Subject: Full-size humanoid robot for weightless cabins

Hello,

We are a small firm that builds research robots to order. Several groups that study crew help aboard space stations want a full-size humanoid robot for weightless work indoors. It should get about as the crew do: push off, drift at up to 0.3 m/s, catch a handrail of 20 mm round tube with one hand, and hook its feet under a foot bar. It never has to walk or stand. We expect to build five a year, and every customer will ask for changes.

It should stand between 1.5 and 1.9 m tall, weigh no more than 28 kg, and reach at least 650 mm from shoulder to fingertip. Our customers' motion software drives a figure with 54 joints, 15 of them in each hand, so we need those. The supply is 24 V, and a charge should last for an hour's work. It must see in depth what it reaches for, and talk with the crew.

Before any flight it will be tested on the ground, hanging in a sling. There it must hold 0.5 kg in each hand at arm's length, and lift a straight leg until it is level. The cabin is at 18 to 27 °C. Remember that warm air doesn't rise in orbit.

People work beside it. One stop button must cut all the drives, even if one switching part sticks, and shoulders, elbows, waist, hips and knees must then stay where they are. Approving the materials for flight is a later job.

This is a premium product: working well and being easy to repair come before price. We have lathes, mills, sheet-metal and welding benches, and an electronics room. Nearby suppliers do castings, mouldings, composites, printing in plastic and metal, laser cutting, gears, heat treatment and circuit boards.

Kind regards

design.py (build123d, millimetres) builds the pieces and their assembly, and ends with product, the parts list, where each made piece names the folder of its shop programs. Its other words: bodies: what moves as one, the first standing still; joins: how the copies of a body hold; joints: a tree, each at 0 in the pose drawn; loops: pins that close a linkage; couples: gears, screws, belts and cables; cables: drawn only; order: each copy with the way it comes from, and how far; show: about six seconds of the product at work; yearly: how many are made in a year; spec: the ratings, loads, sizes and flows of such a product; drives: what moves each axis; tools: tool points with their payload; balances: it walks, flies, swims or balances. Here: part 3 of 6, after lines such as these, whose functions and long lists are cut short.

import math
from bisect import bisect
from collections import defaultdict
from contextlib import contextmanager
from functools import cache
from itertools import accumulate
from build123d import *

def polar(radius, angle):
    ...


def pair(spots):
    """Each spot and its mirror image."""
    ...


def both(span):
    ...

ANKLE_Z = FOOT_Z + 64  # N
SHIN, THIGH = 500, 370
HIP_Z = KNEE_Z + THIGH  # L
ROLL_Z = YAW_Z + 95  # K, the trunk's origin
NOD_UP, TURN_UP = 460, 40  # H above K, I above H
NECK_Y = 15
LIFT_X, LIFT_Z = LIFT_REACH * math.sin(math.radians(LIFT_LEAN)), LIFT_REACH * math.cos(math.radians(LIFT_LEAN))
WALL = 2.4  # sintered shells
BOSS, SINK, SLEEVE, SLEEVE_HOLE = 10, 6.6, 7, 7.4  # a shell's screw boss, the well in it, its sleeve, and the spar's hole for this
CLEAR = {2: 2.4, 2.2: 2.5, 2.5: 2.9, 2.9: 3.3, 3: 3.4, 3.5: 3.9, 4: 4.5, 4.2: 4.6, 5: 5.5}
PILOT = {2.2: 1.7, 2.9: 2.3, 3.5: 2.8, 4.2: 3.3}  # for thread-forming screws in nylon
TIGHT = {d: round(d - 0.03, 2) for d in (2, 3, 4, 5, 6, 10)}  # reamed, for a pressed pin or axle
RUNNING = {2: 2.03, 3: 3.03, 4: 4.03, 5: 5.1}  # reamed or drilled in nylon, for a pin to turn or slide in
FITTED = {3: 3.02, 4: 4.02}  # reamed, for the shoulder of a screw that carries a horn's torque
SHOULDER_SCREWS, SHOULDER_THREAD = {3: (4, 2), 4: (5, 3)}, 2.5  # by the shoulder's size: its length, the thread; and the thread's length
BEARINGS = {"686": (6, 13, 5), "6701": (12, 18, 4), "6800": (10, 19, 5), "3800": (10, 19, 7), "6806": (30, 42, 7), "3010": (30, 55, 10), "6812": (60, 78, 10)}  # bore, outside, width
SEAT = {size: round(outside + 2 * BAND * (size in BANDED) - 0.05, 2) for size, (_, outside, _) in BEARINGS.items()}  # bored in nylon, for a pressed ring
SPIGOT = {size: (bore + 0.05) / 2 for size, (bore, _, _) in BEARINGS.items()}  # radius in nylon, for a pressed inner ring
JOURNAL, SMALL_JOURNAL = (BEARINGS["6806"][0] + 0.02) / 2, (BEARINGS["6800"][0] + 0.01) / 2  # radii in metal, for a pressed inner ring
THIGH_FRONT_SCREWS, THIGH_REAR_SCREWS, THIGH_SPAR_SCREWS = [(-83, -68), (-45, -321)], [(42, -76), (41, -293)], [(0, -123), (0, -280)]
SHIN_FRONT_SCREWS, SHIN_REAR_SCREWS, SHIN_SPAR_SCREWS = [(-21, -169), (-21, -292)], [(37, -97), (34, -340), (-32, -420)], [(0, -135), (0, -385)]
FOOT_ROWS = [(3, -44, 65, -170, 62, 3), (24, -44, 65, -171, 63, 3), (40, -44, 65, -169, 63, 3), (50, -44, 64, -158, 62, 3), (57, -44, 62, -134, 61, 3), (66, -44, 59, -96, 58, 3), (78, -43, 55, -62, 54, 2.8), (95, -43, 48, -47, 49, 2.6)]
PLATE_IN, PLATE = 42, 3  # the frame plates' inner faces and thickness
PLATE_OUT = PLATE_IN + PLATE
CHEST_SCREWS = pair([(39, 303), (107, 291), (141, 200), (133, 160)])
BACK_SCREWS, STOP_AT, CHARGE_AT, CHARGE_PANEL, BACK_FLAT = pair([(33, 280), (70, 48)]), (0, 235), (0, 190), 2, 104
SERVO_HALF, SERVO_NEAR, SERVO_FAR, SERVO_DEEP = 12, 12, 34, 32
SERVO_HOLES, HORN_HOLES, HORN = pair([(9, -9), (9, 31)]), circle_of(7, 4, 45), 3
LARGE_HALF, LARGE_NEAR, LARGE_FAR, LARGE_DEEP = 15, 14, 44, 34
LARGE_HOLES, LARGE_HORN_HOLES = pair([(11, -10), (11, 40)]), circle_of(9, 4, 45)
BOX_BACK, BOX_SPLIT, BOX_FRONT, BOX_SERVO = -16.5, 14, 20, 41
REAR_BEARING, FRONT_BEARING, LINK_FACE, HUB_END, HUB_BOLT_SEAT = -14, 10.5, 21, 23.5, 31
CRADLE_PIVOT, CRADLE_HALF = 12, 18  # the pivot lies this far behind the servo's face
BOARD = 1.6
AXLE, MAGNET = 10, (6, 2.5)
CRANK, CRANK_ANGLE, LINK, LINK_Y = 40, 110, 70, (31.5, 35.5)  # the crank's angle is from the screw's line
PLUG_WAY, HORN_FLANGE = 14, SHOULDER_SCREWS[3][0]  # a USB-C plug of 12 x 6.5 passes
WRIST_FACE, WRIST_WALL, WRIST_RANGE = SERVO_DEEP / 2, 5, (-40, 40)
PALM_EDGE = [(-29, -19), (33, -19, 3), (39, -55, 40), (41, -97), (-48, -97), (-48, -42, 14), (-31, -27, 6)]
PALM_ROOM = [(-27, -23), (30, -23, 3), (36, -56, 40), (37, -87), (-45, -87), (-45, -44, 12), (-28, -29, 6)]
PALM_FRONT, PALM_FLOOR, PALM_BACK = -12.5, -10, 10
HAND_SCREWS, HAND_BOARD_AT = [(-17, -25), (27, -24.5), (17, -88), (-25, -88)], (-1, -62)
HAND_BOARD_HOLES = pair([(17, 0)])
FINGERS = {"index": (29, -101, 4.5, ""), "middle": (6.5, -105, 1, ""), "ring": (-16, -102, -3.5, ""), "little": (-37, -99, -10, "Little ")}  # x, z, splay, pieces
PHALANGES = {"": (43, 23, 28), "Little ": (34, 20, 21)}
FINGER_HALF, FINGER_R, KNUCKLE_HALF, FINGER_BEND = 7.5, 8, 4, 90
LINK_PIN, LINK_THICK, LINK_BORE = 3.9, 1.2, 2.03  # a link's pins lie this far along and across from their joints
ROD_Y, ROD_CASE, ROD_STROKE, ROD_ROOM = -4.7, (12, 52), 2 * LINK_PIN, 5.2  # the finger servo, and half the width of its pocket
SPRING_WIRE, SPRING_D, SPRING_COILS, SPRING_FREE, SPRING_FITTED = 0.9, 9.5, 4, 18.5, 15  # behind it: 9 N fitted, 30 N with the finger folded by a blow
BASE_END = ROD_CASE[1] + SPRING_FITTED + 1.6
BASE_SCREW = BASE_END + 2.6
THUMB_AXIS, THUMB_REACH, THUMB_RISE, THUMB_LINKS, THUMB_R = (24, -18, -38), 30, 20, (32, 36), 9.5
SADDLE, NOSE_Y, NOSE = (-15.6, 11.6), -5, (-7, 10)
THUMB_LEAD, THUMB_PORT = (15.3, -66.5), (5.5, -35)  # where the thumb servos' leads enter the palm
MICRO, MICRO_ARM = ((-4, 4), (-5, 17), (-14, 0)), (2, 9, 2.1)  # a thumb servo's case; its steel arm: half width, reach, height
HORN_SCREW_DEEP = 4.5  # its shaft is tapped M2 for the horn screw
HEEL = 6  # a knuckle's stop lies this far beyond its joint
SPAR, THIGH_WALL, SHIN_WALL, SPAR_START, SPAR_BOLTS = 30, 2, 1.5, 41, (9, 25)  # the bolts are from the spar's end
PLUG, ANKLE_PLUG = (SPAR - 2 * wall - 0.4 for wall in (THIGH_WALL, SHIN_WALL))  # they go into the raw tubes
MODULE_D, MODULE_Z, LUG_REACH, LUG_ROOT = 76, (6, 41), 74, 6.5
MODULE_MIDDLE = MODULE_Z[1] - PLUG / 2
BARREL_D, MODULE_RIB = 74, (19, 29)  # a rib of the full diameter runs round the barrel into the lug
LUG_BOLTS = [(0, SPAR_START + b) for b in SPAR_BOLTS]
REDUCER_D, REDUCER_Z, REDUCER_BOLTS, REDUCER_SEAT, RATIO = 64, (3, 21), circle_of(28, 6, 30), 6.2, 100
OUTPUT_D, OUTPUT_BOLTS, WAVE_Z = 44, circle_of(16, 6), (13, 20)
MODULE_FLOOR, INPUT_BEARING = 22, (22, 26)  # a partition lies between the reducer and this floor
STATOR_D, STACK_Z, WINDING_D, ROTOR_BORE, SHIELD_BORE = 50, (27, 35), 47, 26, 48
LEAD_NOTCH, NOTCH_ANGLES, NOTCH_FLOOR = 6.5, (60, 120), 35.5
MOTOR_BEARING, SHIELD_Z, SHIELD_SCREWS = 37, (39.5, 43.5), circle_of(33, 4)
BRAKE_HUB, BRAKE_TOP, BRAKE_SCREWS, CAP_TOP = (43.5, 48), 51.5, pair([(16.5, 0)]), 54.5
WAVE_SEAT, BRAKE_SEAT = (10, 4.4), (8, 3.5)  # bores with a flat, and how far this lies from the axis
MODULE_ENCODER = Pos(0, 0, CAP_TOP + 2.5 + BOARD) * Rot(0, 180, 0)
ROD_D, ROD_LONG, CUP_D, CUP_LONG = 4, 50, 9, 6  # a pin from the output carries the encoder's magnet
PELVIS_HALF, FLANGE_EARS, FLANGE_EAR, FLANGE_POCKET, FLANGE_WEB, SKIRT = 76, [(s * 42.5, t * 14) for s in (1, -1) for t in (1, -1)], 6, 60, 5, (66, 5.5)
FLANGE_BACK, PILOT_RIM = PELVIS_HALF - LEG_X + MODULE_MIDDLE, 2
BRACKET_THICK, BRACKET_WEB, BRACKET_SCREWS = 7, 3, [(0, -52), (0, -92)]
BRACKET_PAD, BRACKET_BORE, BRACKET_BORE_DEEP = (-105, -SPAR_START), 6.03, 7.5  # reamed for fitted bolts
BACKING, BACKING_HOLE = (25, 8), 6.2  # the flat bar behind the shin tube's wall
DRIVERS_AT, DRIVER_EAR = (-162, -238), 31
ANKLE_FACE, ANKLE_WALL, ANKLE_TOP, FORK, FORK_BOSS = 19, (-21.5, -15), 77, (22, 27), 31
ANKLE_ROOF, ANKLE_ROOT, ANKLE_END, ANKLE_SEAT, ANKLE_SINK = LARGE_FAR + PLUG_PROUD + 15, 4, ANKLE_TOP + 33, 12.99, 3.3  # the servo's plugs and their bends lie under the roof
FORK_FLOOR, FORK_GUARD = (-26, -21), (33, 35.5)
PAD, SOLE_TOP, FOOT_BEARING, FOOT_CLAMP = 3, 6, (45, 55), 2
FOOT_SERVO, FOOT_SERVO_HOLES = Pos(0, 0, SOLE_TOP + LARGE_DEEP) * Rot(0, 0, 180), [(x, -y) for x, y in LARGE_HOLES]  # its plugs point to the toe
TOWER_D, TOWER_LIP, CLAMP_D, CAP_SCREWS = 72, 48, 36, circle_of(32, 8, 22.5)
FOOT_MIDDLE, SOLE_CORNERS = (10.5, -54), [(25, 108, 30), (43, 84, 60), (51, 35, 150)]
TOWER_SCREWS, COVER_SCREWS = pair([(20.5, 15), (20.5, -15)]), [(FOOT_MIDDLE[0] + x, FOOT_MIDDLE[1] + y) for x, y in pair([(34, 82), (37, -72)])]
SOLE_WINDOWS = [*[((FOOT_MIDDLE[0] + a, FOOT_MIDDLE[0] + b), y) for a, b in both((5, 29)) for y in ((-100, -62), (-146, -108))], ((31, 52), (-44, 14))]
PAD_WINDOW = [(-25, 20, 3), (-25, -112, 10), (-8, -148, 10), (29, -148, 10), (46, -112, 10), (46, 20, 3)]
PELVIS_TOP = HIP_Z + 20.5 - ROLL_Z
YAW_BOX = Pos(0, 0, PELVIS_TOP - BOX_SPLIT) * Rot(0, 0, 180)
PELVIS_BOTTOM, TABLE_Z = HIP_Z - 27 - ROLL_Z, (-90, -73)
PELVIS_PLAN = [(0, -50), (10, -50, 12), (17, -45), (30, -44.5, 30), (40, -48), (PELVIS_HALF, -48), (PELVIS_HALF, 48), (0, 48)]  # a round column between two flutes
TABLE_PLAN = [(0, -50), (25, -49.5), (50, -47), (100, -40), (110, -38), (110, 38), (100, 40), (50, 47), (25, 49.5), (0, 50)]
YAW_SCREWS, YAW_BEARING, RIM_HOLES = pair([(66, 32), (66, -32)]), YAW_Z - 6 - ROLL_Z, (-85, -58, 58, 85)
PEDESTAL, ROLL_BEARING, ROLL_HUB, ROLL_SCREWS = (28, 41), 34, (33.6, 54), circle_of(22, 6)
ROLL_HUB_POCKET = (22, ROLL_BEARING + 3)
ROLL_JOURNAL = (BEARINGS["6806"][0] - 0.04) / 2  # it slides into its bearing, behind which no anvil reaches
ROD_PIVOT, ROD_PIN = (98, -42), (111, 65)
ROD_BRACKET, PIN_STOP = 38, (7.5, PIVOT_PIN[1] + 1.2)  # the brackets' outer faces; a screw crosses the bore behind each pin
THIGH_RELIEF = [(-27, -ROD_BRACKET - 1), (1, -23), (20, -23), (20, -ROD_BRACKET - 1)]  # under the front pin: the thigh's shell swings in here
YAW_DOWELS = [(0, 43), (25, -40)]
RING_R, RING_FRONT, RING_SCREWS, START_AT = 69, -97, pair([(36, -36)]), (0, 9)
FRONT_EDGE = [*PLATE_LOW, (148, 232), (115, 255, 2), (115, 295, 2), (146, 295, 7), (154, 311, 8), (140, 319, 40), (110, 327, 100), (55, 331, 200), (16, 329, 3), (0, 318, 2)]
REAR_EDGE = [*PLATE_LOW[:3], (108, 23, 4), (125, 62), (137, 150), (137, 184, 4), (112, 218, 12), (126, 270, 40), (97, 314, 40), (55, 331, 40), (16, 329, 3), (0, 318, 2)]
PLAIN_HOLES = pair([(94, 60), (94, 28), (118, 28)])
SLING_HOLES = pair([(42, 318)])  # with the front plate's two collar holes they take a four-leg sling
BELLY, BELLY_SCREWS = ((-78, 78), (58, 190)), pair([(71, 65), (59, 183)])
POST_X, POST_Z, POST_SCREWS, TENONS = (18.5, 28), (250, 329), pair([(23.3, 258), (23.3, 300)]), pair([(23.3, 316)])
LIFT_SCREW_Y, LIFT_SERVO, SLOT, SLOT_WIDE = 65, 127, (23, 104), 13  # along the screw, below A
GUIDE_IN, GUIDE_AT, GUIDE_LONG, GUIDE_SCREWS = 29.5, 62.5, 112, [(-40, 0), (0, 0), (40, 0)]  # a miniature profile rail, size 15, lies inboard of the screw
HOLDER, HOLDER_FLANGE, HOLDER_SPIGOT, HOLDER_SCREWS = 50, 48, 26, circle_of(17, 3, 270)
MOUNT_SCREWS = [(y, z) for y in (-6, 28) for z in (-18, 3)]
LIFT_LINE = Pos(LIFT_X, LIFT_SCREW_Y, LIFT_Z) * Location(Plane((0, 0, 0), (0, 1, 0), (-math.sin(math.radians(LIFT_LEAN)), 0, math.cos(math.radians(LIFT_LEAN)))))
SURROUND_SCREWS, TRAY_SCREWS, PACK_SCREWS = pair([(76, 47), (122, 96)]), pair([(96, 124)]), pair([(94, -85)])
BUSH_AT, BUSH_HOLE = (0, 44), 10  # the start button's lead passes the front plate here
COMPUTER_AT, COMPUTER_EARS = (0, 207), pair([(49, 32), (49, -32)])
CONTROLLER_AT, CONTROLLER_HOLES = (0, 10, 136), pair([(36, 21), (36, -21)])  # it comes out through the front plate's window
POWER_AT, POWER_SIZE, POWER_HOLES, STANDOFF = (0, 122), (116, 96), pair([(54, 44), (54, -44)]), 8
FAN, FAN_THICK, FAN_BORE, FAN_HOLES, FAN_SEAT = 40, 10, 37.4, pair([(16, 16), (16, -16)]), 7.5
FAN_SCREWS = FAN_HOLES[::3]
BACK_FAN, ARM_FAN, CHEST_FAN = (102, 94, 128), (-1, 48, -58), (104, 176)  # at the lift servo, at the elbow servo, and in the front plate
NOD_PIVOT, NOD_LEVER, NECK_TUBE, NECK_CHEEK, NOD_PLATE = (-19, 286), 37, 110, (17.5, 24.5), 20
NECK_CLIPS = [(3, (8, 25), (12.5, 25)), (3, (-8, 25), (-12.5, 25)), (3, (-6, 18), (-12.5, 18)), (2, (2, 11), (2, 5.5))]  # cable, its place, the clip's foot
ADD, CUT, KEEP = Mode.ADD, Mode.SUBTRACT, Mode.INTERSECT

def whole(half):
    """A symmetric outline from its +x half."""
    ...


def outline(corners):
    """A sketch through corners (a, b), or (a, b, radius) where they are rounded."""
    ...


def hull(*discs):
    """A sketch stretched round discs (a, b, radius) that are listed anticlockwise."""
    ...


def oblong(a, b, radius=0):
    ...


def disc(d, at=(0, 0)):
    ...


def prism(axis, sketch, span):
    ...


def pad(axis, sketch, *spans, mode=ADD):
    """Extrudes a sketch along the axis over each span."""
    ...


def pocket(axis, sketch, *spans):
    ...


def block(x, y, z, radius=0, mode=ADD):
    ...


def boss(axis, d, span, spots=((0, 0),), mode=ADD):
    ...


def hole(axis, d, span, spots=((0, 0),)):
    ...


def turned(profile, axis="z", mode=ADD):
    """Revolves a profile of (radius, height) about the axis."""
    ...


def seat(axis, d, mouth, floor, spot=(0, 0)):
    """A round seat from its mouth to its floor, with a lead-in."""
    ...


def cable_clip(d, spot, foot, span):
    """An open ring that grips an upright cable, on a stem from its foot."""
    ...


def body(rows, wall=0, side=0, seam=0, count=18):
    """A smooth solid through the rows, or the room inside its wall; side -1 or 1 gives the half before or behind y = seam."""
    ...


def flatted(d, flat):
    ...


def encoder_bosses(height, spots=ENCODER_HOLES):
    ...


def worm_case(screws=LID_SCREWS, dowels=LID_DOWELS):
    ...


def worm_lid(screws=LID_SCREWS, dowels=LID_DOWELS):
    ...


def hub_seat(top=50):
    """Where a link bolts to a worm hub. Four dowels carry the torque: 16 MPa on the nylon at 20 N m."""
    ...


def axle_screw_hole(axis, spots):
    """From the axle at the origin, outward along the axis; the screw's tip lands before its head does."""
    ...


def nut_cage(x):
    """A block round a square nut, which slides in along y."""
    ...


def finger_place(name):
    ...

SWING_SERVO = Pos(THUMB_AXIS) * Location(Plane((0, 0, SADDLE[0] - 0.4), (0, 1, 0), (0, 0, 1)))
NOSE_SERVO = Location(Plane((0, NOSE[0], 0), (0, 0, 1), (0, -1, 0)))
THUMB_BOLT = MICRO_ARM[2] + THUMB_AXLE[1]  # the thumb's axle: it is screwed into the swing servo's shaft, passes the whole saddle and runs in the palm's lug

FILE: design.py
@cache
def make_palm():
    x, y, z = THUMB_AXIS
    lug = [(-12.5, -20), (10, -20), (11, 11, 10.5), (-11, 11, 10.5)]
    with BuildPart() as palm:
        pad("y", PALM_EDGE, (PALM_FRONT, PALM_BACK))
        pad("y", [(3, z + SADDLE[0] - 0.4), (34, z + SADDLE[0] - 0.4), (35, -69.5, 1), (3, -69.5, 8)], (-24, PALM_FRONT))  # ball of the thumb
        pad("y", [(8, -19), (31, -19), (35, -60), (35, -82), (0, -76, 34), (0, -19)], (PALM_FRONT - 1.2, PALM_FRONT))
        pad("y", [(-29, -20), (-16, -20), (-17, -62, 40), (-46, -82), (-46, -43, 12)], (PALM_FRONT - 1.2, PALM_FRONT))  # heel
        block((x - 7, x + 7), (PALM_FRONT - 2, PALM_FRONT), (z + SADDLE[0] - 0.4, z + SADDLE[1] + 0.4), mode=CUT)
        block((x, 45), (PALM_FRONT - 2, PALM_FRONT), (z + SADDLE[0] - 0.4, z + SADDLE[1] + 0.4), mode=CUT)
        pad("z", hull((x, y, 5.5), (x, PALM_FRONT + 2, 7)), (z + SADDLE[1] + 0.4, z + SADDLE[1] + 5.4))
        pocket("y", PALM_ROOM, (PALM_FLOOR, PALM_BACK))
        boss("y", 6, (PALM_FLOOR, PALM_BACK), HAND_SCREWS)
        hole("y", PILOT[2.2], (PALM_BACK - 6, PALM_BACK), HAND_SCREWS)
        pad("x", lug, (WRIST_FACE + HORN, WRIST_FACE + HORN + 6), (-WRIST_FACE - WRIST_WALL - 5.5, -WRIST_FACE - WRIST_WALL - 0.5))
        hole("x", TIGHT[5], (-30, 0))
        hole("x", FITTED[3], (0, 30), HORN_HOLES)
        hole("x", 5.4, (WRIST_FACE + HORN + HORN_FLANGE, 30), HORN_HOLES)
        hole("z", RUNNING[3], (z, z + 20), [(x, y)])
        block((-3.5, 3.5), (5, 11), (-26, -18), mode=CUT)  # for the cable
        hole("y", 3, (-15, -9), [THUMB_LEAD])
        hole("x", 4.5, (28, 40), [THUMB_PORT])
        with Locations(SWING_SERVO):
            block((-4.05, 9), (-5.05, 17.05), (-14.05, 0.1), mode=CUT)
            block((-2.4, 9), (-MICRO_ARM[1] - 0.4, 2.4), (0, MICRO_ARM[2] + 0.4), mode=CUT)
            hole("z", 5.6, (THUMB_BOLT - 0.2, THUMB_BOLT + 2))
        for name in FINGERS:
            with Locations(finger_place(name)):
                block((-13, 13), (-20, 20), (-20, FINGER_R + 0.5), mode=CUT)
                block((-6.6, 6.6), (PALM_FLOOR, 20), (0, BASE_END + 0.2), mode=CUT)
                boss("y", 5, (PALM_FLOOR, -6), [(0, BASE_SCREW)])
                hole("y", PILOT[2.2], (-11.2, -6), [(0, BASE_SCREW)])
    return palm.part


@cache
def make_hand_back():
    x, z = HAND_BOARD_AT
    spots = [(x + u, z + v) for u, v in HAND_BOARD_HOLES]
    with BuildPart() as back:
        pad("y", PALM_EDGE, (PALM_BACK, PALM_BACK + 4.5))
        pad("z", oblong((-48, 41), (-10, PALM_BACK + 4.5), 4), (-100, 0), mode=KEEP)
        for name in FINGERS:
            with Locations(finger_place(name)):
                block((-13, 13), (-20, 20), (-20, FINGER_R + 0.5), mode=CUT)
                block((-5, 5), (FINGER_R, PALM_BACK), (FINGER_R + 0.5, 14))  # holds the finger's base down against the grip
        pocket("y", oblong((-36, 30), (-82, -46), 5), (PALM_BACK, PALM_BACK + 2.5))
        block((-5.5, 5.5), (0, 20), (-29, -18), mode=CUT)  # for the cable
        block((-3, 3), (PALM_BACK, PALM_BACK + 1.5), (-47, -18), mode=CUT)
        boss("y", 5, (7, PALM_BACK + 3), spots)
        hole("y", PILOT[2.2], (7, PALM_BACK + 2.7), spots)
        hole("y", CLEAR[2.2], (0, 20), HAND_SCREWS)
        hole("y", 4.8, (PALM_BACK + 2, 20), HAND_SCREWS)
    return back.part


@cache
def make_hand_board():
    with BuildPart() as board:
        block((-20, 20), (-14, 14), (0, BOARD), 1.5)
        block((-12, 12), (-6, 6), (BOARD, BOARD + 2))
        block((-16, 16), (9, 13), (BOARD, BOARD + 3))
        hole("z", CLEAR[2.2], (0, BOARD), HAND_BOARD_HOLES)
    return board.part


def knuckle(z):
    """The tongue at a segment's far end, slit for its link and cut back where the next segment's cross pin swings. Its heel stops a straight finger, so that a push doesn't load the servo."""
    r = FINGER_R + 0.3
    with Locations((0, 0, z)):
        pocket("x", (disc(2 * r) + outline([(10, 0), (0, 0), (0, r), (-12, r), (-12, -12), (10, -12)])).face(), *both((KNUCKLE_HALF, 10)))
        pocket("x", (outline([(0, 0), (-4.5, 10), (-12, 10), (-12, -10), (-4.5, -10)]) & oblong((-12, 0), (-12, r))).face() - disc(8.4), (-10, 10))
        block((-KNUCKLE_HALF, KNUCKLE_HALF), (0, FINGER_R - 0.2), (-HEEL, 0))
        block((-1, 1), (-12, 12), (-12, r), mode=CUT)
        hole("x", RUNNING[2], (-10, 10))
        hole("x", TIGHT[2], (-10, 10), [(LINK_PIN, -LINK_PIN)])


def phalanx(length, tip=False):
    """It hangs from its joint at the origin and bends toward -y."""
    r = FINGER_R + 0.3
    with BuildPart() as part:
        pad("x", hull((0, -length + FINGER_R * tip, FINGER_R), (0, 0, FINGER_R)), (-FINGER_HALF, FINGER_HALF))
        if tip:
            turned([(0, 9), (8.9, 9), (8.9, -5, 20), (6.6, -length, 6.2), (0, -length)], mode=KEEP)
        else:
            pad("z", oblong((-FINGER_HALF - 0.1, FINGER_HALF + 0.1), (-FINGER_R - 0.1, FINGER_R + 0.1), 5), (-length - 9, 9), mode=KEEP)
            knuckle(-length)
            block((-1, 1), (-6.6, 6.6), (-length, 0), mode=CUT)
            block((-1, 1), (-12, 0), (-14, 0), mode=CUT)
        pocket("x", (disc(2 * r) + outline([(11, -HEEL - 0.1), (11, 12), (-12, 12), (-12, -r), (0, -r), (0, -HEEL - 0.1)])).face(), (-KNUCKLE_HALF - 0.3, KNUCKLE_HALF + 0.3))
        hole("x", TIGHT[2], (-10, 10), [(0, 0), (-LINK_PIN, -LINK_PIN)])
    return part.part


def link_eyes(length):
    """From the back of one joint to the inside of the next."""
    return [(LINK_PIN, -LINK_PIN), (-LINK_PIN, -length - LINK_PIN)]

def finger_link(length):
    start, end = map(Vector, link_eyes(length))
    side = (end - start).normalized().cross(Vector(0, 0, 1))
    with BuildPart() as link:
        pad("x", [tuple(p)[:2] for p in (start + side, start - side, end - side, end + side)], (-LINK_THICK / 2, LINK_THICK / 2))
        boss("x", 4.8, (-LINK_THICK / 2, LINK_THICK / 2), link_eyes(length))
        hole("x", LINK_BORE, (-1, 1), link_eyes(length))
    return link.part


@cache
def make_first_phalanx():
    return phalanx(PHALANGES[""][0])


@cache
def make_second_phalanx():
    return phalanx(PHALANGES[""][1])


@cache
def make_fingertip():
    return phalanx(PHALANGES[""][2], True)


@cache
def make_first_link():
    return finger_link(PHALANGES[""][0])


@cache
def make_second_link():
    return finger_link(PHALANGES[""][1])


@cache
def make_little_first_phalanx():
    return phalanx(PHALANGES["Little "][0])


@cache
def make_little_second_phalanx():
    return phalanx(PHALANGES["Little "][1])


@cache
def make_little_fingertip():
    return phalanx(PHALANGES["Little "][2], True)


@cache
def make_little_first_link():
    return finger_link(PHALANGES["Little "][0])


@cache
def make_little_second_link():
    return finger_link(PHALANGES["Little "][1])


@cache
def make_finger_base():
    """The grip draws the servo against the front of its pocket. A blow on the finger's back slides it against its spring instead, so that the finger folds."""
    with BuildPart() as base:
        pad("x", [(PALM_FLOOR, FINGER_R + 0.5), (-FINGER_R, FINGER_R + 0.5), (-FINGER_R, -FINGER_R, 7.9), (FINGER_R, -FINGER_R, 7.9), (FINGER_R, 14), (2.5, 18), (2.5, BASE_END), (PALM_FLOOR, BASE_END)], (-6.5, 6.5))
        pad("y", hull((0, BASE_END, 2.6), (0, BASE_SCREW, 2.6)), (-6, -4))
        knuckle(0)
        block((-ROD_ROOM, ROD_ROOM), (-12, ROD_Y + ROD_ROOM), (ROD_CASE[0], ROD_CASE[1] + SPRING_FITTED), mode=CUT)
        block((-2.1, 2.1), (-12, ROD_Y + 2.1), (6, ROD_CASE[0]), mode=CUT)
        hole("y", CLEAR[2.2], (-8, 0), [(0, BASE_SCREW)])
        pocket("y", hull((0, ROD_CASE[1] - 4, 2), (0, ROD_CASE[1] + ROD_STROKE, 2)), (-1, 4))  # the lead runs in this
    return base.part


@cache
def make_finger_spring():
    with BuildPart() as spring:
        boss("z", SPRING_D, (0, SPRING_FITTED))
        hole("z", SPRING_D - 2 * SPRING_WIRE, (0, SPRING_FITTED))
    return spring.part


@cache
def make_finger_servo_case():
    with BuildPart() as case:
        block((-5, 5), (ROD_Y - 5, ROD_Y + 5), ROD_CASE, 1)
        hole("z", 3.6, (ROD_CASE[0], ROD_CASE[0] + 24), [(0, ROD_Y)])
    return case.part


@cache
def make_finger_servo_rod():
    with BuildPart() as rod:
        boss("z", 3.5, (7, ROD_CASE[0] + 14), [(0, ROD_Y)])
        block((-0.75, 0.75), (ROD_Y - 1.5, ROD_Y + 1.5), (-2, 7))
        pad("x", oblong((ROD_Y - 3.1, ROD_Y + 3.1), (-LINK_PIN - 2.3, -LINK_PIN + 2.3), 2), (-0.75, 0.75))
        pocket("x", hull((ROD_Y - 0.9, -LINK_PIN, 1.05), (ROD_Y + 0.9, -LINK_PIN, 1.05)), (-1, 1))
    return rod.part


@cache
def make_thumb_servo_case():
    with BuildPart() as case:
        block(*MICRO, 1)
        hole("z", 3.9, (-4, 0))
    return case.part


@cache
def make_thumb_servo_shaft():
    half, reach, high = MICRO_ARM
    with BuildPart() as shaft:
        boss("z", 3.8, (-4, 0.4))
        block((-half, half), (-reach, half), (0.3, high), 1)
        hole("z", 2, (high - HORN_SCREW_DEEP, high))
    return shaft.part


def arm_channel():
    """It slides over a thumb servo's arm, whose face is z = 0; a skin ties its two walls together."""
    half, reach, high = MICRO_ARM
    block((-half - 0.03, half + 0.03), (-reach - 0.05, 14), (0, high), mode=CUT)


def thumb_nose():
    """The far end of a thumb segment: it holds the servo that bends the next one about y."""
    with Locations(NOSE_SERVO):
        block(*[(a - 0.05, b + 0.05) for a, b in MICRO[:2]], (MICRO[2][0], 6), mode=CUT)
    hole("y", RUNNING[3], (0, NOSE[1]))
    hole("y", 3.5, (0, NOSE[1] + 5), [(-14, 0)])  # for the lead


def thumb_fork():
    r = THUMB_R + 0.4
    pocket("y", (disc(2 * r) + outline([(5, 14), (-14, 14), (-14, -14), (r, -14), (r, 0), (5, 0)])).face(), (NOSE[0] - 0.4, NOSE[1] + 0.4))
    with Locations(NOSE_SERVO):
        arm_channel()
        hole("z", CLEAR[2], (0, 5))
    hole("y", TIGHT[3], (0, 20))


THUMB_WIDE = (NOSE[0] - 3.4, NOSE[1] + 3.4)


@cache
def make_thumb_saddle():
    with BuildPart() as saddle:
        pad("y", [(3, SADDLE[0]), (12, SADDLE[0]), (18, -THUMB_R + 0.5), (THUMB_REACH + 9, -THUMB_R + 0.5, 8.9), (THUMB_REACH + 9, THUMB_R - 0.5, 8.9), (18, THUMB_R - 0.5), (12, SADDLE[1]), (3, SADDLE[1])], (NOSE_Y + NOSE[0], NOSE_Y + NOSE[1]))
        pad("z", hull((0, 0, 5), (6, -2, 7)), SADDLE)
        with Locations(Pos(-Vector(THUMB_AXIS)) * SWING_SERVO):
            arm_channel()
        hole("z", FITTED[3], SADDLE)
        for z in (-7, 1):  # knuckle grooves
            pocket("z", (oblong((-6, 0), (-6, 6)) - disc(6.4)).face(), (z, z + 2.5))
        with Locations((THUMB_REACH, NOSE_Y, 0)):
            thumb_nose()
    return saddle.part


@cache
def make_thumb_phalanx():
    length, r = THUMB_LINKS[0], THUMB_R + 0.4
    with BuildPart() as part:
        pad("y", hull((0, 0, THUMB_R), (length, 0, THUMB_R - 0.5)), THUMB_WIDE)
        pad("x", oblong((THUMB_WIDE[0] - 0.1, THUMB_WIDE[1] + 0.1), (-THUMB_R - 0.1, THUMB_R + 0.1), 6), (-12, 50), mode=KEEP)
        thumb_fork()
        with Locations((length, 0, 0)):
            pocket("y", (disc(2 * r) + outline([(0, 14), (0, 0), (-r, 0), (-r, -14), (14, -14), (14, 14)])).face(), (-20, NOSE[0]), (NOSE[1], 20))
            thumb_nose()
    return part.part


@cache
def make_thumb_tip():
    length = THUMB_LINKS[1]
    with BuildPart() as tip:
        pad("y", hull((0, 0, THUMB_R), (length - 8, 0, 8.5)), THUMB_WIDE)
        with Locations((0, sum(NOSE) / 2, 0)):
            turned([(0, -10), (13, -10), (13, 8, 20), (8.4, length, 8), (0, length)], "x", KEEP)
        thumb_fork()
    return tip.part


# ======================================================================== legs


@cache
def make_reducer_case():
    low, high = REDUCER_Z
    with BuildPart() as case:
        turned([(OUTPUT_D / 2 + 0.1, low), (REDUCER_D / 2, low), (REDUCER_D / 2, high - 0.5), (REDUCER_D / 2 - 0.5, high), (20.1, high), (20.1, 10.1), (OUTPUT_D / 2 + 0.1, 10.1)])
        hole("z", CLEAR[3], REDUCER_Z, REDUCER_BOLTS)
        hole("z", 5.8, (low, REDUCER_SEAT), REDUCER_BOLTS)
    return case.part


@cache
def make_reducer_output():
    with BuildPart() as output:
        turned([(ROD_D / 2, 0), (OUTPUT_D / 2 - 0.4, 0), (OUTPUT_D / 2, 0.4), (OUTPUT_D / 2, 10), (20, 10), (20, WAVE_Z[1]), (19.6, WAVE_Z[1]), (19.6, 10), (ROD_D / 2, 10)])
        hole("z", 4, (0, 9), OUTPUT_BOLTS)
    return output.part


@cache
def make_wave_generator():
    with BuildPart() as generator:
        boss("z", 39, WAVE_Z)
        pocket("z", flatted(*WAVE_SEAT), WAVE_Z)
    return generator.part


@cache
def make_stator():
    low, high = STACK_Z
    end_turns = [(17.2, 0), (18, 0), (18, 3), (19, 4), (WINDING_D / 2 - 1, 4), (WINDING_D / 2, 3), (WINDING_D / 2, 0), (STATOR_D / 2, 0)]
    with BuildPart() as stator:
        turned([*[(r, low - h) for r, h in end_turns], *[(r, high + h) for r, h in reversed(end_turns)]])
    return stator.part


@cache
def make_rotor():
    with BuildPart() as rotor:
        boss("z", 33.8, STACK_Z)
        seat("z", ROTOR_BORE, *STACK_Z)
    return rotor.part


@cache
def make_brake_body():
    span = (SHIELD_Z[1], BRAKE_TOP)
    with BuildPart() as brake:
        boss("z", 40, span)
        hole("z", 14.2, span)
        hole("z", CLEAR[2.5], span, BRAKE_SCREWS)
        hole("z", 5, (BRAKE_TOP - 4, BRAKE_TOP), BRAKE_SCREWS)
    return brake.part


@cache
def make_brake_hub():
    with BuildPart() as hub:
        boss("z", 14, BRAKE_HUB)
        pocket("z", flatted(*BRAKE_SEAT), BRAKE_HUB)
    return hub.part


def housing_plan(d):
    """A disc with a square lug; the corners between them are a cutter's."""
    r, half = d / 2, PLUG / 2
    centre = Vector(half + LUG_ROOT, math.sqrt((r + LUG_ROOT) ** 2 - (half + LUG_ROOT) ** 2))
    touch = centre.normalized() * r
    web = outline(whole([(0, 0), (touch.X, touch.Y), (half, centre.Y), (half, LUG_REACH, 3)]))
    return (disc(d) + web - disc(2 * LUG_ROOT, (centre.X, centre.Y)) - disc(2 * LUG_ROOT, (-centre.X, centre.Y))).face()


@cache
def make_module_housing():
    low, high = MODULE_Z
    with BuildPart() as housing:
        boss("z", BARREL_D, MODULE_Z)
        pad("z", housing_plan(BARREL_D), (high - PLUG, high))
        pad("z", housing_plan(MODULE_D), MODULE_RIB)
        seat("z", SHIELD_BORE + 0.04, high, low)
        seat("z", REDUCER_D + 0.02, low, MODULE_FLOOR)
        hole("z", STATOR_D + 0.04, (low, STACK_Z[1]))
        for angle in NOTCH_ANGLES:  # the motor's leads leave here
            pocket("z", hull((*polar(20, angle), LEAD_NOTCH / 2), (*polar(39, angle), LEAD_NOTCH / 2)), (NOTCH_FLOOR, high))
        hole("z", 3, (MODULE_FLOOR, MODULE_FLOOR + 11), REDUCER_BOLTS)
        hole("z", 2.5, (MODULE_FLOOR, MODULE_FLOOR + 12.5), REDUCER_BOLTS)
        hole("z", 3, (high - 9, high), SHIELD_SCREWS)
        hole("z", 2.5, (high - 10.5, high), SHIELD_SCREWS)
        hole("z", CLEAR[5], MODULE_Z, LUG_BOLTS)
    return housing.part


SHAFT_FLATS = [(WAVE_SEAT[1] - 0.02, WAVE_Z), (BRAKE_SEAT[1] - 0.02, BRAKE_HUB)]
INPUT_JOURNAL, INPUT_SEAT = (BEARINGS["6701"][0] + 0.01) / 2, (BEARINGS["6701"][1] + 0.04) / 2
SHAFT_PROFILE = [(2.5, WAVE_Z[0]), (4.6, WAVE_Z[0]), (WAVE_SEAT[0] / 2 - 0.02, WAVE_Z[0] + 0.6), (WAVE_SEAT[0] / 2 - 0.02, WAVE_Z[1]), (5.6, WAVE_Z[1]), (INPUT_JOURNAL, WAVE_Z[1] + 0.4), (INPUT_JOURNAL, INPUT_BEARING[1]),
                 (6.9, INPUT_BEARING[1]), (6.9, INPUT_BEARING[1] + 0.3), (14, INPUT_BEARING[1] + 0.3), (14, STACK_Z[0]), (ROTOR_BORE / 2 - 0.02, STACK_Z[0]),
                 (ROTOR_BORE / 2 - 0.02, STACK_Z[1] - 0.5), (ROTOR_BORE / 2 - 0.52, STACK_Z[1]), (6.3, STACK_Z[1]), (6.3, MOTOR_BEARING), (SMALL_JOURNAL, MOTOR_BEARING), (SMALL_JOURNAL, BRAKE_HUB[0] - 0.4), (4.6, BRAKE_HUB[0]),
                 (BRAKE_SEAT[0] / 2 - 0.02, BRAKE_HUB[0]), (BRAKE_SEAT[0] / 2 - 0.02, BRAKE_HUB[1] - 0.6), (3.6, BRAKE_HUB[1]), (2.5, BRAKE_HUB[1])]
SHIELD_PROFILE = [(8.25, SHIELD_Z[1]), (8.25, MOTOR_BEARING + 5), (9.52, MOTOR_BEARING + 5), (9.52, MOTOR_BEARING + 0.4), (9.9, MOTOR_BEARING), (12.5, MOTOR_BEARING), (12.5, SHIELD_Z[0]), (SHIELD_BORE / 2 - 0.4, SHIELD_Z[0]),
                  (SHIELD_BORE / 2, SHIELD_Z[0] + 0.4), (SHIELD_BORE / 2, MODULE_Z[1]), (MODULE_D / 2, MODULE_Z[1]), (MODULE_D / 2, SHIELD_Z[1])]

PARTITION_PROFILE = [(8, REDUCER_Z[1]), (8, INPUT_BEARING[0]), (INPUT_SEAT, INPUT_BEARING[0]), (INPUT_SEAT, INPUT_BEARING[1] - 0.7), (INPUT_SEAT + 0.4, INPUT_BEARING[1] - 0.3), (12, INPUT_BEARING[1] - 0.3),
                     (12, MODULE_FLOOR + 2), (16, MODULE_FLOOR), (REDUCER_D / 2, MODULE_FLOOR), (REDUCER_D / 2, REDUCER_Z[1])]


@cache
def make_motor_partition():
    """It holds the rotor's second bearing, whose seals keep the reducer's grease out of the motor."""
    with BuildPart() as partition:
        turned(PARTITION_PROFILE)
        hole("z", CLEAR[3], (REDUCER_Z[1], MODULE_FLOOR), REDUCER_BOLTS)
    return partition.part


@cache
def make_rotor_shaft():
    with BuildPart() as shaft:
        turned(SHAFT_PROFILE)
        for flat, span in SHAFT_FLATS:
            block((-6, 6), (-6, -flat), span, mode=CUT)
    return shaft.part


@cache
def make_motor_shield():
    with BuildPart() as shield:
        turned(SHIELD_PROFILE)
        hole("z", CLEAR[3], SHIELD_Z, SHIELD_SCREWS)
        hole("z", 2.5, SHIELD_Z, BRAKE_SCREWS)
    return shield.part


@cache
def make_magnet_cup():
    with BuildPart() as cup:
        turned([(0, -CUP_LONG), (CUP_D / 2, -CUP_LONG), (CUP_D / 2, -0.3), (CUP_D / 2 - 0.3, 0), (0, 0)])
        hole("z", MAGNET[0] + 0.1, (-MAGNET[1], 0))
        hole("z", ROD_D - 0.03, (-CUP_LONG, 0))
    return cup.part


@cache
def make_module_cap():
    low = SHIELD_Z[1]
    with BuildPart() as cap:
        turned([(20.3, low), (37.5, low), (37.5, low + 2), (26, low + 2), (26, CAP_TOP - 2.5), (23.5, CAP_TOP), (5, CAP_TOP), (5, CAP_TOP - 2), (20.3, CAP_TOP - 2)])
        for angle in range(15, 360, 30):  # ribs
            with Locations(Rot(0, 0, angle)):
                pad("y", [(25, low + 1), (37, low + 1), (37, low + 4), (25, CAP_TOP - 4)], (-1, 1))
        turned([(20.3, CAP_TOP - 1), (22.5, CAP_TOP - 1), (22.5, CAP_TOP + 7.5), (20.3, CAP_TOP + 7.5)])  # guard round the encoder
        block((-2.5, 2.5), (18, 25), (CAP_TOP + 3, CAP_TOP + 8), mode=CUT)  # for its lead
        with Locations(MODULE_ENCODER):
            encoder_bosses(2.5)
        hole("z", CLEAR[3], (low, CAP_TOP), SHIELD_SCREWS)
        for angle in NOTCH_ANGLES:  # open to the edge, so that the cap goes on over the brake's lead
            with Locations(Rot(0, 0, angle)):
                pocket("x", hull((0, low - 1, 1.5), (0, low + 4.5, 1.5)), (18, 40))
    return cap.part


def flange_plan():
    x, y = FLANGE_EARS[0]
    return hull((x, y, 5.5), (0, 0, MODULE_D / 2), (-x, y, 5.5), (-x, -y, 5.5), (0, 0, MODULE_D / 2), (x, -y, 5.5))


@cache
def make_hip_flange():
    with BuildPart() as flange:
        boss("z", MODULE_D, (FLANGE_BACK, SKIRT[1]))
        pad("z", flange_plan(), (FLANGE_BACK, FLANGE_BACK + FLANGE_EAR))
        hole("z", SKIRT[0], (PILOT_RIM, SKIRT[1]))
        seat("z", OUTPUT_D + 0.04, PILOT_RIM, 0)
        seat("z", FLANGE_POCKET, FLANGE_BACK, -FLANGE_WEB)
        hole("z", CLEAR[4], (FLANGE_BACK, 0), OUTPUT_BOLTS + FLANGE_EARS)
    return flange.part


def bracket_plan():
    return hull((0, 0, 26), *[(s * (SPAR / 2 - 4), BRACKET_PAD[0] + 4, 5) for s in (-1, 1)])


def bracket_pad():
    """As wide as the tube, whose side walls stand on it."""
    return oblong((-SPAR / 2, SPAR / 2), BRACKET_PAD, 4)


@cache
def make_knee_bracket():
    with BuildPart() as bracket:
        pad("z", bracket_plan(), (-BRACKET_THICK, PILOT_RIM))
        pad("z", bracket_pad(), (0, MODULE_MIDDLE - SPAR / 2))
        seat("z", OUTPUT_D + 0.04, PILOT_RIM, 0)
        hole("z", CLEAR[4], (-BRACKET_THICK, 0), OUTPUT_BOLTS)
        hole("z", 7.5, (-BRACKET_THICK, -BRACKET_WEB), OUTPUT_BOLTS)
        hole("z", 5, (-BRACKET_THICK, 20), BRACKET_SCREWS)
        hole("z", BRACKET_BORE, (MODULE_MIDDLE - SPAR / 2 - BRACKET_BORE_DEEP, 20), BRACKET_SCREWS)
    return bracket.part


@cache
def make_shin_backing():
    """Inside the shin's tube, it clamps the whole wall to the knee bracket."""
    wide, thick = BACKING
    with BuildPart() as bar:
        block((-wide / 2, wide / 2), BRACKET_PAD, (0, thick))
        hole("z", BACKING_HOLE, (0, thick), BRACKET_SCREWS)
    return bar.part


def spar(end, wall, across, through):
    """A square tube that hangs from its joint; holes are (z, d, sides) across x, and at heights through y."""
    with BuildPart() as tube:
        pad("z", oblong((-SPAR / 2, SPAR / 2), (-SPAR / 2, SPAR / 2)), (end, -SPAR_START))
        pocket("z", oblong(*[(wall - SPAR / 2, SPAR / 2 - wall)] * 2), (end, 0))
        for z, d, sides in across:
            for side in sides:
                hole("x", d, sorted((0, side * SPAR)), [(0, z)])
        hole("y", SLEEVE_HOLE, (-SPAR, SPAR), through)
    return tube.part


THIGH_SPAR = (SPAR_START - THIGH, THIGH_WALL, [*[(z, CLEAR[5], (1, -1)) for _, y in LUG_BOLTS for z in (-y, y - THIGH)], *[(z + s * DRIVER_EAR, 2.5, (-1,)) for z in DRIVERS_AT for s in (1, -1)]], THIGH_SPAR_SCREWS)
SHIN_SPAR = (ANKLE_TOP - SHIN, SHIN_WALL, [*[(ANKLE_TOP + b - SHIN, CLEAR[5], (1, -1)) for b in SPAR_BOLTS], *[(z, d, (s,)) for _, z in BRACKET_SCREWS for d, s in ((BRACKET_BORE, -1), (11, 1))]], SHIN_SPAR_SCREWS)


@cache
def make_thigh_spar():
    return spar(*THIGH_SPAR)


@cache
def make_shin_spar():
    return spar(*SHIN_SPAR)


@cache
def make_leg_driver():
    with BuildPart() as driver:
        block((-15, 15), (-DRIVER_EAR - 4, DRIVER_EAR + 4), (0, 3), 3)
        block((-15, 15), (-26, 26), (3, 14), 2)
        for y in (-18, -6, 6, 18):  # sockets
            for x in both((12, 16)):
                block(x, (y - 4.5, y + 4.5), (5.5, 11.5), mode=CUT)
        hole("z", CLEAR[2.9], (0, 3), [(0, DRIVER_EAR), (0, -DRIVER_EAR)])
    return driver.part


def ankle_plan():
    """A cheek as wide as the servo, which narrows to the plug in the shin's tube."""
    half = ANKLE_PLUG / 2
    return outline(whole([(0, -14.5), (16, -14.5, 4), (16, 50, 10), (half, 62, 20), (half, ANKLE_END, 2), (0, ANKLE_END)]))


@cache
def make_ankle_block():
    """It lies as its servo does: z is the ankle's axis, y is up."""
    back, face = ANKLE_WALL
    half = ANKLE_PLUG / 2
    with BuildPart() as ankle:
        pad("z", ankle_plan(), (back, half))
        pocket("x", [(-20, face), (ANKLE_ROOF, face, ANKLE_ROOT), (ANKLE_ROOF, 20), (-20, 20)], (-20, 20))
        block((-20, 20), (ANKLE_TOP, ANKLE_END), (back, -half), mode=CUT)
        hole("z", CLEAR[5], (-half, half), [(0, ANKLE_TOP + b) for b in SPAR_BOLTS])
        hole("z", CLEAR[3], ANKLE_WALL, LARGE_HOLES)
        hole("z", 6, (back, back + ANKLE_SINK), LARGE_HOLES)
        seat("z", ANKLE_SEAT, back, back + 5)
        hole("z", 10.5, ANKLE_WALL)
    return ankle.part


@cache
def make_ankle_fork():
    end, shoulder = (z - ANKLE_Z for z in FOOT_BEARING)
    inner, outer = FORK_GUARD
    side = (disc(2 * outer) & oblong((-40, 0), (FORK_FLOOR[0], 14))).face()
    with BuildPart() as fork:
        pad("x", side, (-FORK[1], FORK[1]))
        pad("x", [(-1, FORK_FLOOR[0]), (18, FORK_FLOOR[0], 3), (16, 14, 13), (-1, 14)], (-FORK[1], FORK[1]))
        pocket("x", (disc(2 * inner) & oblong((-40, 40), (FORK_FLOOR[1], 40))).face(), (-FORK[0], FORK[0]))
        turned([(0, end), (14.5, end), (SPIGOT["3010"], end + 0.5), (SPIGOT["3010"], shoulder), (CLAMP_D / 2, shoulder), (CLAMP_D / 2, FORK_FLOOR[0]), (0, FORK_FLOOR[0])])
        hole("z", FITTED[4], (end, 0), LARGE_HORN_HOLES)
        hole("z", 24.5, (end + SHOULDER_SCREWS[4][0] - FOOT_CLAMP, 0))
        hole("x", FITTED[4], FORK, LARGE_HORN_HOLES)
        boss("x", 18, (-FORK_BOSS, -FORK[0]))
        hole("x", TIGHT[6], (-FORK_BOSS, 0))
    return fork.part


@cache
def make_foot_tower():
    low, top = FOOT_BEARING
    with BuildPart() as tower:
        block((-25, 25), (-20, 20), (SOLE_TOP, low), 4)
        turned([(0, low - 11), (26, low - 11), (TOWER_D / 2, low - 1), (TOWER_D / 2, top), (0, top)])
        block((-LARGE_HALF - 0.2, LARGE_HALF + 0.2), (-40, 40), (0, SOLE_TOP + LARGE_DEEP + 0.3), mode=CUT)
        pocket("x", oblong((-9, 9), (0, 32), 5), (-30, 30))
        hole("z", CLAMP_D + 1, (0, top))
        hole("z", TOWER_LIP, (low - 1, top))
        seat("z", SEAT["3010"], top, low)
        hole("z", PILOT[2.9], (top - 9, top), CAP_SCREWS)
        hole("z", PILOT[2.9], (SOLE_TOP, SOLE_TOP + 12), TOWER_SCREWS)
    return tower.part


def foot_clamp(d, bore, holes, spots):
    with BuildPart() as clamp:
        boss("z", d, (0, FOOT_CLAMP))
        hole("z", bore, (0, FOOT_CLAMP))
        hole("z", holes, (0, FOOT_CLAMP), spots)
    return clamp.part


@cache
def make_foot_bearing_cap():
    return foot_clamp(TOWER_D, TOWER_LIP, CLEAR[2.9], CAP_SCREWS)


@cache
def make_foot_bearing_washer():
    """It lies on the servo's horn and clamps the bearing's inner ring to the fork."""
    return foot_clamp(CLAMP_D, 8, FITTED[4], LARGE_HORN_HOLES)


def sole_plan():
    half = [*[(x, -y, r) for x, y, r in SOLE_CORNERS], *reversed(SOLE_CORNERS)]
    return Pos(FOOT_MIDDLE) * outline(whole(half))


def sole_layer(thick, holes, windows):
    """Flat about z = 0, so that it serves on the right when turned over."""
    with BuildPart() as layer:
        pad("z", sole_plan(), (-thick / 2, thick / 2))
        for window in windows:
            pocket("z", window, (-thick, thick))
        hole("z", holes, (-thick, thick), FOOT_SERVO_HOLES + TOWER_SCREWS + COVER_SCREWS)
    return layer.part


@cache
def make_sole():
    return sole_layer(SOLE_TOP - PAD, CLEAR[3], [oblong(*window, 6) for window in SOLE_WINDOWS])


@cache
def make_sole_pad():
    return sole_layer(PAD, 7, [PAD_WINDOW])


@cache
def make_foot_cover():
    outward = lambda x: math.copysign(1, x - FOOT_MIDDLE[0])
    lugs = [prism("z", hull(*sorted([(x, y, 5), (x + 20 * outward(x), y, 6)])), (SOLE_TOP, SOLE_TOP + 12)) for x, y in COVER_SCREWS]
    with BuildPart() as cover:
        add(body(FOOT_ROWS))
        add(body(FOOT_ROWS, WALL).cut(*lugs), mode=CUT)
        pocket("y", [(-50, 79), (-28, 88, 12), (14, 84, 90), (42, 94.5, 3), (66, 76), (66, 110), (-50, 110)], (-90, 90))  # collar
        add(prism("z", oblong((-17, 11), (-114, -68), 3), (45, 90)) - body(FOOT_ROWS, 0.7), mode=CUT)  # instep panel
        for y in (-72, -84, -96, -108):  # vents beside it
            for x in ((-28, -19), (13, 22)):
                block(x, (y - 1, y + 1), (40, 90), mode=CUT)
        hole("y", 2.5, (-90, 0), [(28, 80), (32, 73)])
        hole("z", PILOT[2.9], (SOLE_TOP, SOLE_TOP + 11), COVER_SCREWS)
    return cover.part


# ======================================================================== pelvis, trunk, neck and head


def hip_axis():
    return 0, HIP_Z - ROLL_Z


@cache
def make_pelvis():
    floor = PELVIS_TOP - BOX_SPLIT + BOX_BACK
    with BuildPart() as pelvis:
        pad("z", whole(PELVIS_PLAN), (PELVIS_BOTTOM, PELVIS_TOP))
        pad("x", (disc(FLANGE_POCKET - 0.2, hip_axis()) & oblong((-40, 40), (PELVIS_BOTTOM + 12, PELVIS_TOP))).face(), *both((PELVIS_HALF, PELVIS_HALF + 2)))  # pilots of the hips
        block((-60, 60), (-42, 42), (PELVIS_BOTTOM, floor), 6, CUT)
        block((-60, -40), (-42, 24), (PELVIS_BOTTOM, PELVIS_TOP - 3), 5, CUT)
        for span in both((PELVIS_HALF - 3, PELVIS_HALF)):
            block(span, (-50, -47), (PELVIS_BOTTOM, PELVIS_BOTTOM + 12), mode=CUT)
        pocket("x", oblong((-24, 18), (PELVIS_BOTTOM + 16, PELVIS_TOP - 4), 4), *both((63, 80)))
        for span in both((PELVIS_HALF - 14, PELVIS_HALF)):
            hole("x", PILOT[4.2], span, [(y, hip_axis()[1] + z) for y, z in FLANGE_EARS])
        for x in ((-56, -30), (30, 56)):  # the leg cables leave at the back
            block(x, (36, 50), (PELVIS_BOTTOM, floor - 3), mode=CUT)
        with Locations(YAW_BOX):
            block((-62, 2), (-60, -BOX_SERVO), (-SERVO_HALF - 0.3, BOX_SPLIT), mode=CUT)
            worm_case(YAW_SCREWS, YAW_DOWELS)
    return pelvis.part


def rim_holes(z, spots=RIM_HOLES):
    hole("y", 3, (-60, -36), [(x, z) for x in spots])


@cache
def make_yaw_housing():
    top = YAW_BEARING + 10
    with BuildPart() as housing:
        pad("z", whole(TABLE_PLAN), (PELVIS_TOP, top))
        pad("y", whole([(0, PELVIS_TOP), (100, PELVIS_TOP), (110, top - 6), (110, top), (0, top)]), (-60, 60), mode=KEEP)
        for span in both((PELVIS_HALF - 0.2, 120)):
            hole("x", MODULE_D + 2.6, span, [hip_axis()])
            block(span, (-12, 12), (PELVIS_TOP, top), mode=CUT)
            pocket("x", whole([(0, PELVIS_TOP + 17), (17, PELVIS_TOP + 15), (47, PELVIS_TOP), (0, PELVIS_TOP)]), span)
        for span in both((46, 59)):
            block(span, (-34, 34), (PELVIS_TOP + 4, top), 4, CUT)
        rim_holes(top - 9)
        with Locations(YAW_BOX):
            worm_lid(YAW_SCREWS, YAW_DOWELS)
        seat("z", SEAT["6812"], top, YAW_BEARING)
        hole("z", 73, (YAW_BEARING - 3, top))
    return housing.part


@cache
def make_turntable():
    low, high = TABLE_Z
    face, x, z = PELVIS_TOP - BOX_SPLIT + LINK_FACE, *ROD_PIVOT
    with BuildPart() as table:
        pad("z", whole(TABLE_PLAN), TABLE_Z)
        turned([(0, face), (29.5, face), (SPIGOT["6812"], face + 0.5), (SPIGOT["6812"], low - 1), (32.8, low - 1), (32.8, low), (0, low)])
        for s in (1, -1):
            block(sorted((s * 20, s * 106)), (-18.5, 18.5), (low + 4, high), 3, CUT)
            bracket = lambda less: hull(*sorted([(s * 62, high - 3, 3.5 - less), (s * 105.5, high - 3, 4 - less)]), (s * (x + 1), z - 3, 15 - less))
            pad("y", bracket(0), *both((CRADLE_HALF + 0.5, ROD_BRACKET)))  # brackets of the rods, with a bead round their edge
            pocket("y", (bracket(3) & oblong((-120, 120), (high, 0))).face(), *both((ROD_BRACKET - 0.8, ROD_BRACKET)))
            pocket("z", [(s * (x + u), y) for u, y in THIGH_RELIEF], (high, z - 11))
        pocket("x", oblong((-CRADLE_HALF - 9, -CRADLE_HALF), (z - 23, z - 11), 2), *both((x + 1, x + 20)))
        hole("y", TIGHT[5], (-ROD_BRACKET, ROD_BRACKET), pair([ROD_PIVOT]))
        for d, span in ((PILOT[2.2], (x, x + PIN_STOP[0])), (4.6, (x + PIN_STOP[0], x + 20))):
            for side in both(span):
                hole("x", d, side, pair([(PIN_STOP[1], z)]))
        pad("y", whole([(0, high), (58, high), (58, -42, 10), (18, 27, 27), (0, 27)]), *both(PEDESTAL))
        pocket("y", oblong((-33, 33), (high, -32), 5), (-45, 45))
        for s in (1, -1):
            seat("y", SEAT["6806"], s * PEDESTAL[1], s * ROLL_BEARING)
            hole("y", 38.5, sorted((s * ROLL_BEARING, s * (PEDESTAL[0] + 3))))
        hole("y", 14, (-40, 40))
        with Locations(roll_encoder()):
            encoder_bosses(2.5)
        rim_holes(high - 9)
        hole("y", 6, (-60, -43), pair([(46, high - 6)]))
        with Locations(YAW_BOX):
            hub_seat(52)
    return table.part


def roll_encoder():
    return Location(Plane((0, PEDESTAL[0] - 2.5 - BOARD, 0), (1, 0, 0), (0, 1, 0)))

ROLL_HUB_PROFILE = [(0, PEDESTAL[0]), (5.5, PEDESTAL[0]), (6, PEDESTAL[0] + 0.5), (6, ROLL_BEARING), (14.5, ROLL_BEARING), (ROLL_JOURNAL, ROLL_BEARING + 0.5), (ROLL_JOURNAL, PEDESTAL[1]), (ROLL_HUB[0] / 2, PEDESTAL[1]),
                    (ROLL_HUB[0] / 2, PLATE_OUT), (ROLL_HUB[1] / 2, PLATE_OUT), (ROLL_HUB[1] / 2, PLATE_OUT + 2.6), (ROLL_HUB[1] / 2 - 0.4, PLATE_OUT + 3), (0, PLATE_OUT + 3)]


@cache
def make_roll_hub():
    with BuildPart() as hub:
        turned(ROLL_HUB_PROFILE)
        hole("z", ROLL_HUB_POCKET[0], (ROLL_HUB_POCKET[1], PLATE_OUT + 3))
        hole("z", MAGNET[0] + 0.1, (PEDESTAL[0], PEDESTAL[0] + MAGNET[1]))
        hole("z", CLEAR[3], (PLATE_OUT, PLATE_OUT + 3), ROLL_SCREWS)
    return hub.part


@cache
def make_waist_nut_beam():
    with BuildPart() as beam:
        boss("x", 16, (0.3 - PLATE_IN, PLATE_IN - 0.3))
        hole("x", 20, (-12, 12))
        nut_cage((-18, 18))
        for span in both((PLATE_OUT - 21, PLATE_IN)):
            hole("x", RUNNING[5], span)
    return beam.part


def on_plate(place, spots):
    """Where spots (y, z) of the left shoulder screw's frame lie on a frame plate, on both sides."""
    return pair([((p := (place * Pos(0, *spot)).position).X, p.Z) for spot in spots])


def slider_drop(lift=0):
    """How far the shoulder's slider lies below A."""
    along, across = polar(CRANK, CRANK_ANGLE - lift)
    return along + math.sqrt(LINK ** 2 - across ** 2)


HOLDER_TAPS = pair([(LIFT_X + x, LIFT_Z + z) for x, z in HOLDER_SCREWS])
PLATE_HOLES = [(ROLL_HUB[0] + 0.2, [(0, 0)]), (HOLDER_SPIGOT + 0.2, pair([(LIFT_X, LIFT_Z)])), (TIGHT[5], pair([ROD_PIN])), (CLEAR[3.5], BELLY_SCREWS + POST_SCREWS)]
FRONT_HOLES = [*PLATE_HOLES, (4, PLAIN_HOLES), (6, pair([(141, 308)])), (10, on_plate(LIFT_LINE, [(0, -slider_drop())])), (FAN_BORE, [CHEST_FAN]), (BUSH_HOLE, [BUSH_AT])]
REAR_HOLES = [*PLATE_HOLES, (8, SLING_HOLES), (CLEAR[3.5], on_plate(LIFT_LINE * Pos(0, 0, -LIFT_SERVO), MOUNT_SCREWS))]
FRONT_TAPS = [*ROLL_SCREWS, *HOLDER_TAPS, *CHEST_SCREWS, *SURROUND_SCREWS, *TRAY_SCREWS, *RING_SCREWS, *[(x, COMPUTER_AT[1] + z) for x, z in COMPUTER_EARS], *[(CHEST_FAN[0] - x, CHEST_FAN[1] + z) for x, z in FAN_SCREWS]]
REAR_TAPS = [*ROLL_SCREWS, *HOLDER_TAPS, *BACK_SCREWS, *[(x, POWER_AT[1] + z) for x, z in POWER_HOLES], *on_plate(LIFT_LINE, [(GUIDE_IN, s - GUIDE_AT) for s, _ in GUIDE_SCREWS])]


def plate_windows(front):
    windows = [oblong((x - 4.1, x + 4.1), (z - 4.1, z + 4.1)) for x, z in TENONS]
    if front:
        return windows + [oblong((-62, 62), (78, 162), 10), oblong((-38, 38), (176, 244), 10), oblong((-13, 13), (262, 292), 8), oblong((-122, -86), (150, 208), 8), oblong((86, 104), (199, 208), 4)]
    ends = on_plate(LIFT_LINE, [(0, -SLOT[0] - SLOT_WIDE / 2), (0, SLOT_WIDE / 2 - SLOT[1])])
    slots = [hull((*ends[k], SLOT_WIDE / 2), (*ends[k + 2], SLOT_WIDE / 2)) for k in (0, 1)]
    return windows + slots + [oblong((-44, 44), (62, 170), 10), oblong((-40, 40), (196, 244), 6), oblong((-13, 13), (262, 304), 8)]


def frame_plate(edge, holes, taps, windows):
    """It lies flat, its z pointing forward."""
    with BuildPart() as plate:
        pad("z", whole(edge), (0, PLATE))
        for window in windows:
            pocket("z", window, (0, PLATE))
        for d, spots in [*holes, (3, taps)]:
            hole("z", d, (0, PLATE), spots)
    return plate.part


@cache
def make_front_plate():
    return frame_plate(FRONT_EDGE, FRONT_HOLES, FRONT_TAPS, plate_windows(True))


@cache
def make_rear_plate():
    return frame_plate(REAR_EDGE, REAR_HOLES, REAR_TAPS, plate_windows(False))


@cache
def make_belly_frame():
    (left, right), (low, high) = BELLY
    x, y, z = CONTROLLER_AT
    spots = [(x + u, z + v) for u, v in CONTROLLER_HOLES]
    with BuildPart() as frame:
        pad("y", oblong(*BELLY, 7), (-PLATE_IN, PLATE_IN))
        pocket("y", oblong((left + 3, right - 3), (low + 3, high - 3), 4), (-PLATE_IN, PLATE_IN))
        pocket("x", oblong((-28, 28), (low + 18, high - 18), 10), (-90, 90))
        block((-56, 56), (-30, 34), (low - 1, high + 1), 10, CUT)
        boss("y", 12, (-PLATE_IN, PLATE_IN), [(x * 1.01, z + (0.7 if z > 100 else -0.7)) for x, z in BELLY_SCREWS])
        for u in both((31, 41)):  # bars for the controller
            block(u, (y + 3, y + 7), (z - 27, high))
        block((left, right), (y + 3, y + 7), (high - 12, high))
        boss("y", 6, (y, y + 4), spots)
        hole("y", PILOT[2.2], (y, y + 7), spots)
        for span in both((PLATE_IN - 12, PLATE_IN)):
            hole("y", PILOT[3.5], span, BELLY_SCREWS)
    return frame.part


@cache
def make_neck_post():
    low, high = POST_Z
    back = NECK_Y + 15
    with BuildPart() as post:
        pad("x", [(-PLATE_IN, low), (PLATE_IN, low), (PLATE_IN, high), (back, 361), (0, 361), (-PLATE_IN, high - 5)], *both(POST_X))
        pocket("x", oblong((-2, 30), (low + 16, high - 16), 8), (-30, 30))
        pad("y", whole([(0, 318), (POST_X[1], 318), (POST_X[1], 361, 6), (17, 376, 20), (17, NOD_UP), (0, NOD_UP)]), (NECK_Y - 13, back))
        boss("x", 26, (-17, 17), [(NECK_Y, NOD_UP)])
        pocket("x", [(NECK_Y + 13, NOD_UP + 1), (NECK_Y + 13, NOD_UP - 20), (back + 1, NOD_UP - 30), (back + 1, NOD_UP + 1)], (-20, 20))
        block((-12, 12), (NECK_Y - 9, back + 1), (310, NOD_UP - 18), mode=CUT)  # open at the back, for the cables
        for clip in NECK_CLIPS:
            cable_clip(*clip, (366, 371))
        for x, z in TENONS:
            block((x - 4, x + 4), (-PLATE_OUT, PLATE_OUT), (z - 4, z + 4))
        for span in both((PLATE_IN - 11.5, PLATE_IN)):
            hole("y", PILOT[3.5], span, POST_SCREWS)
        hole("x", TIGHT[5], (-30, 30), [NOD_PIVOT])
        with Locations((0, NECK_Y, NOD_UP)):
            hole("x", TIGHT[AXLE], (-30, 30))
            axle_screw_hole("y", [(0, 0)])
    return post.part
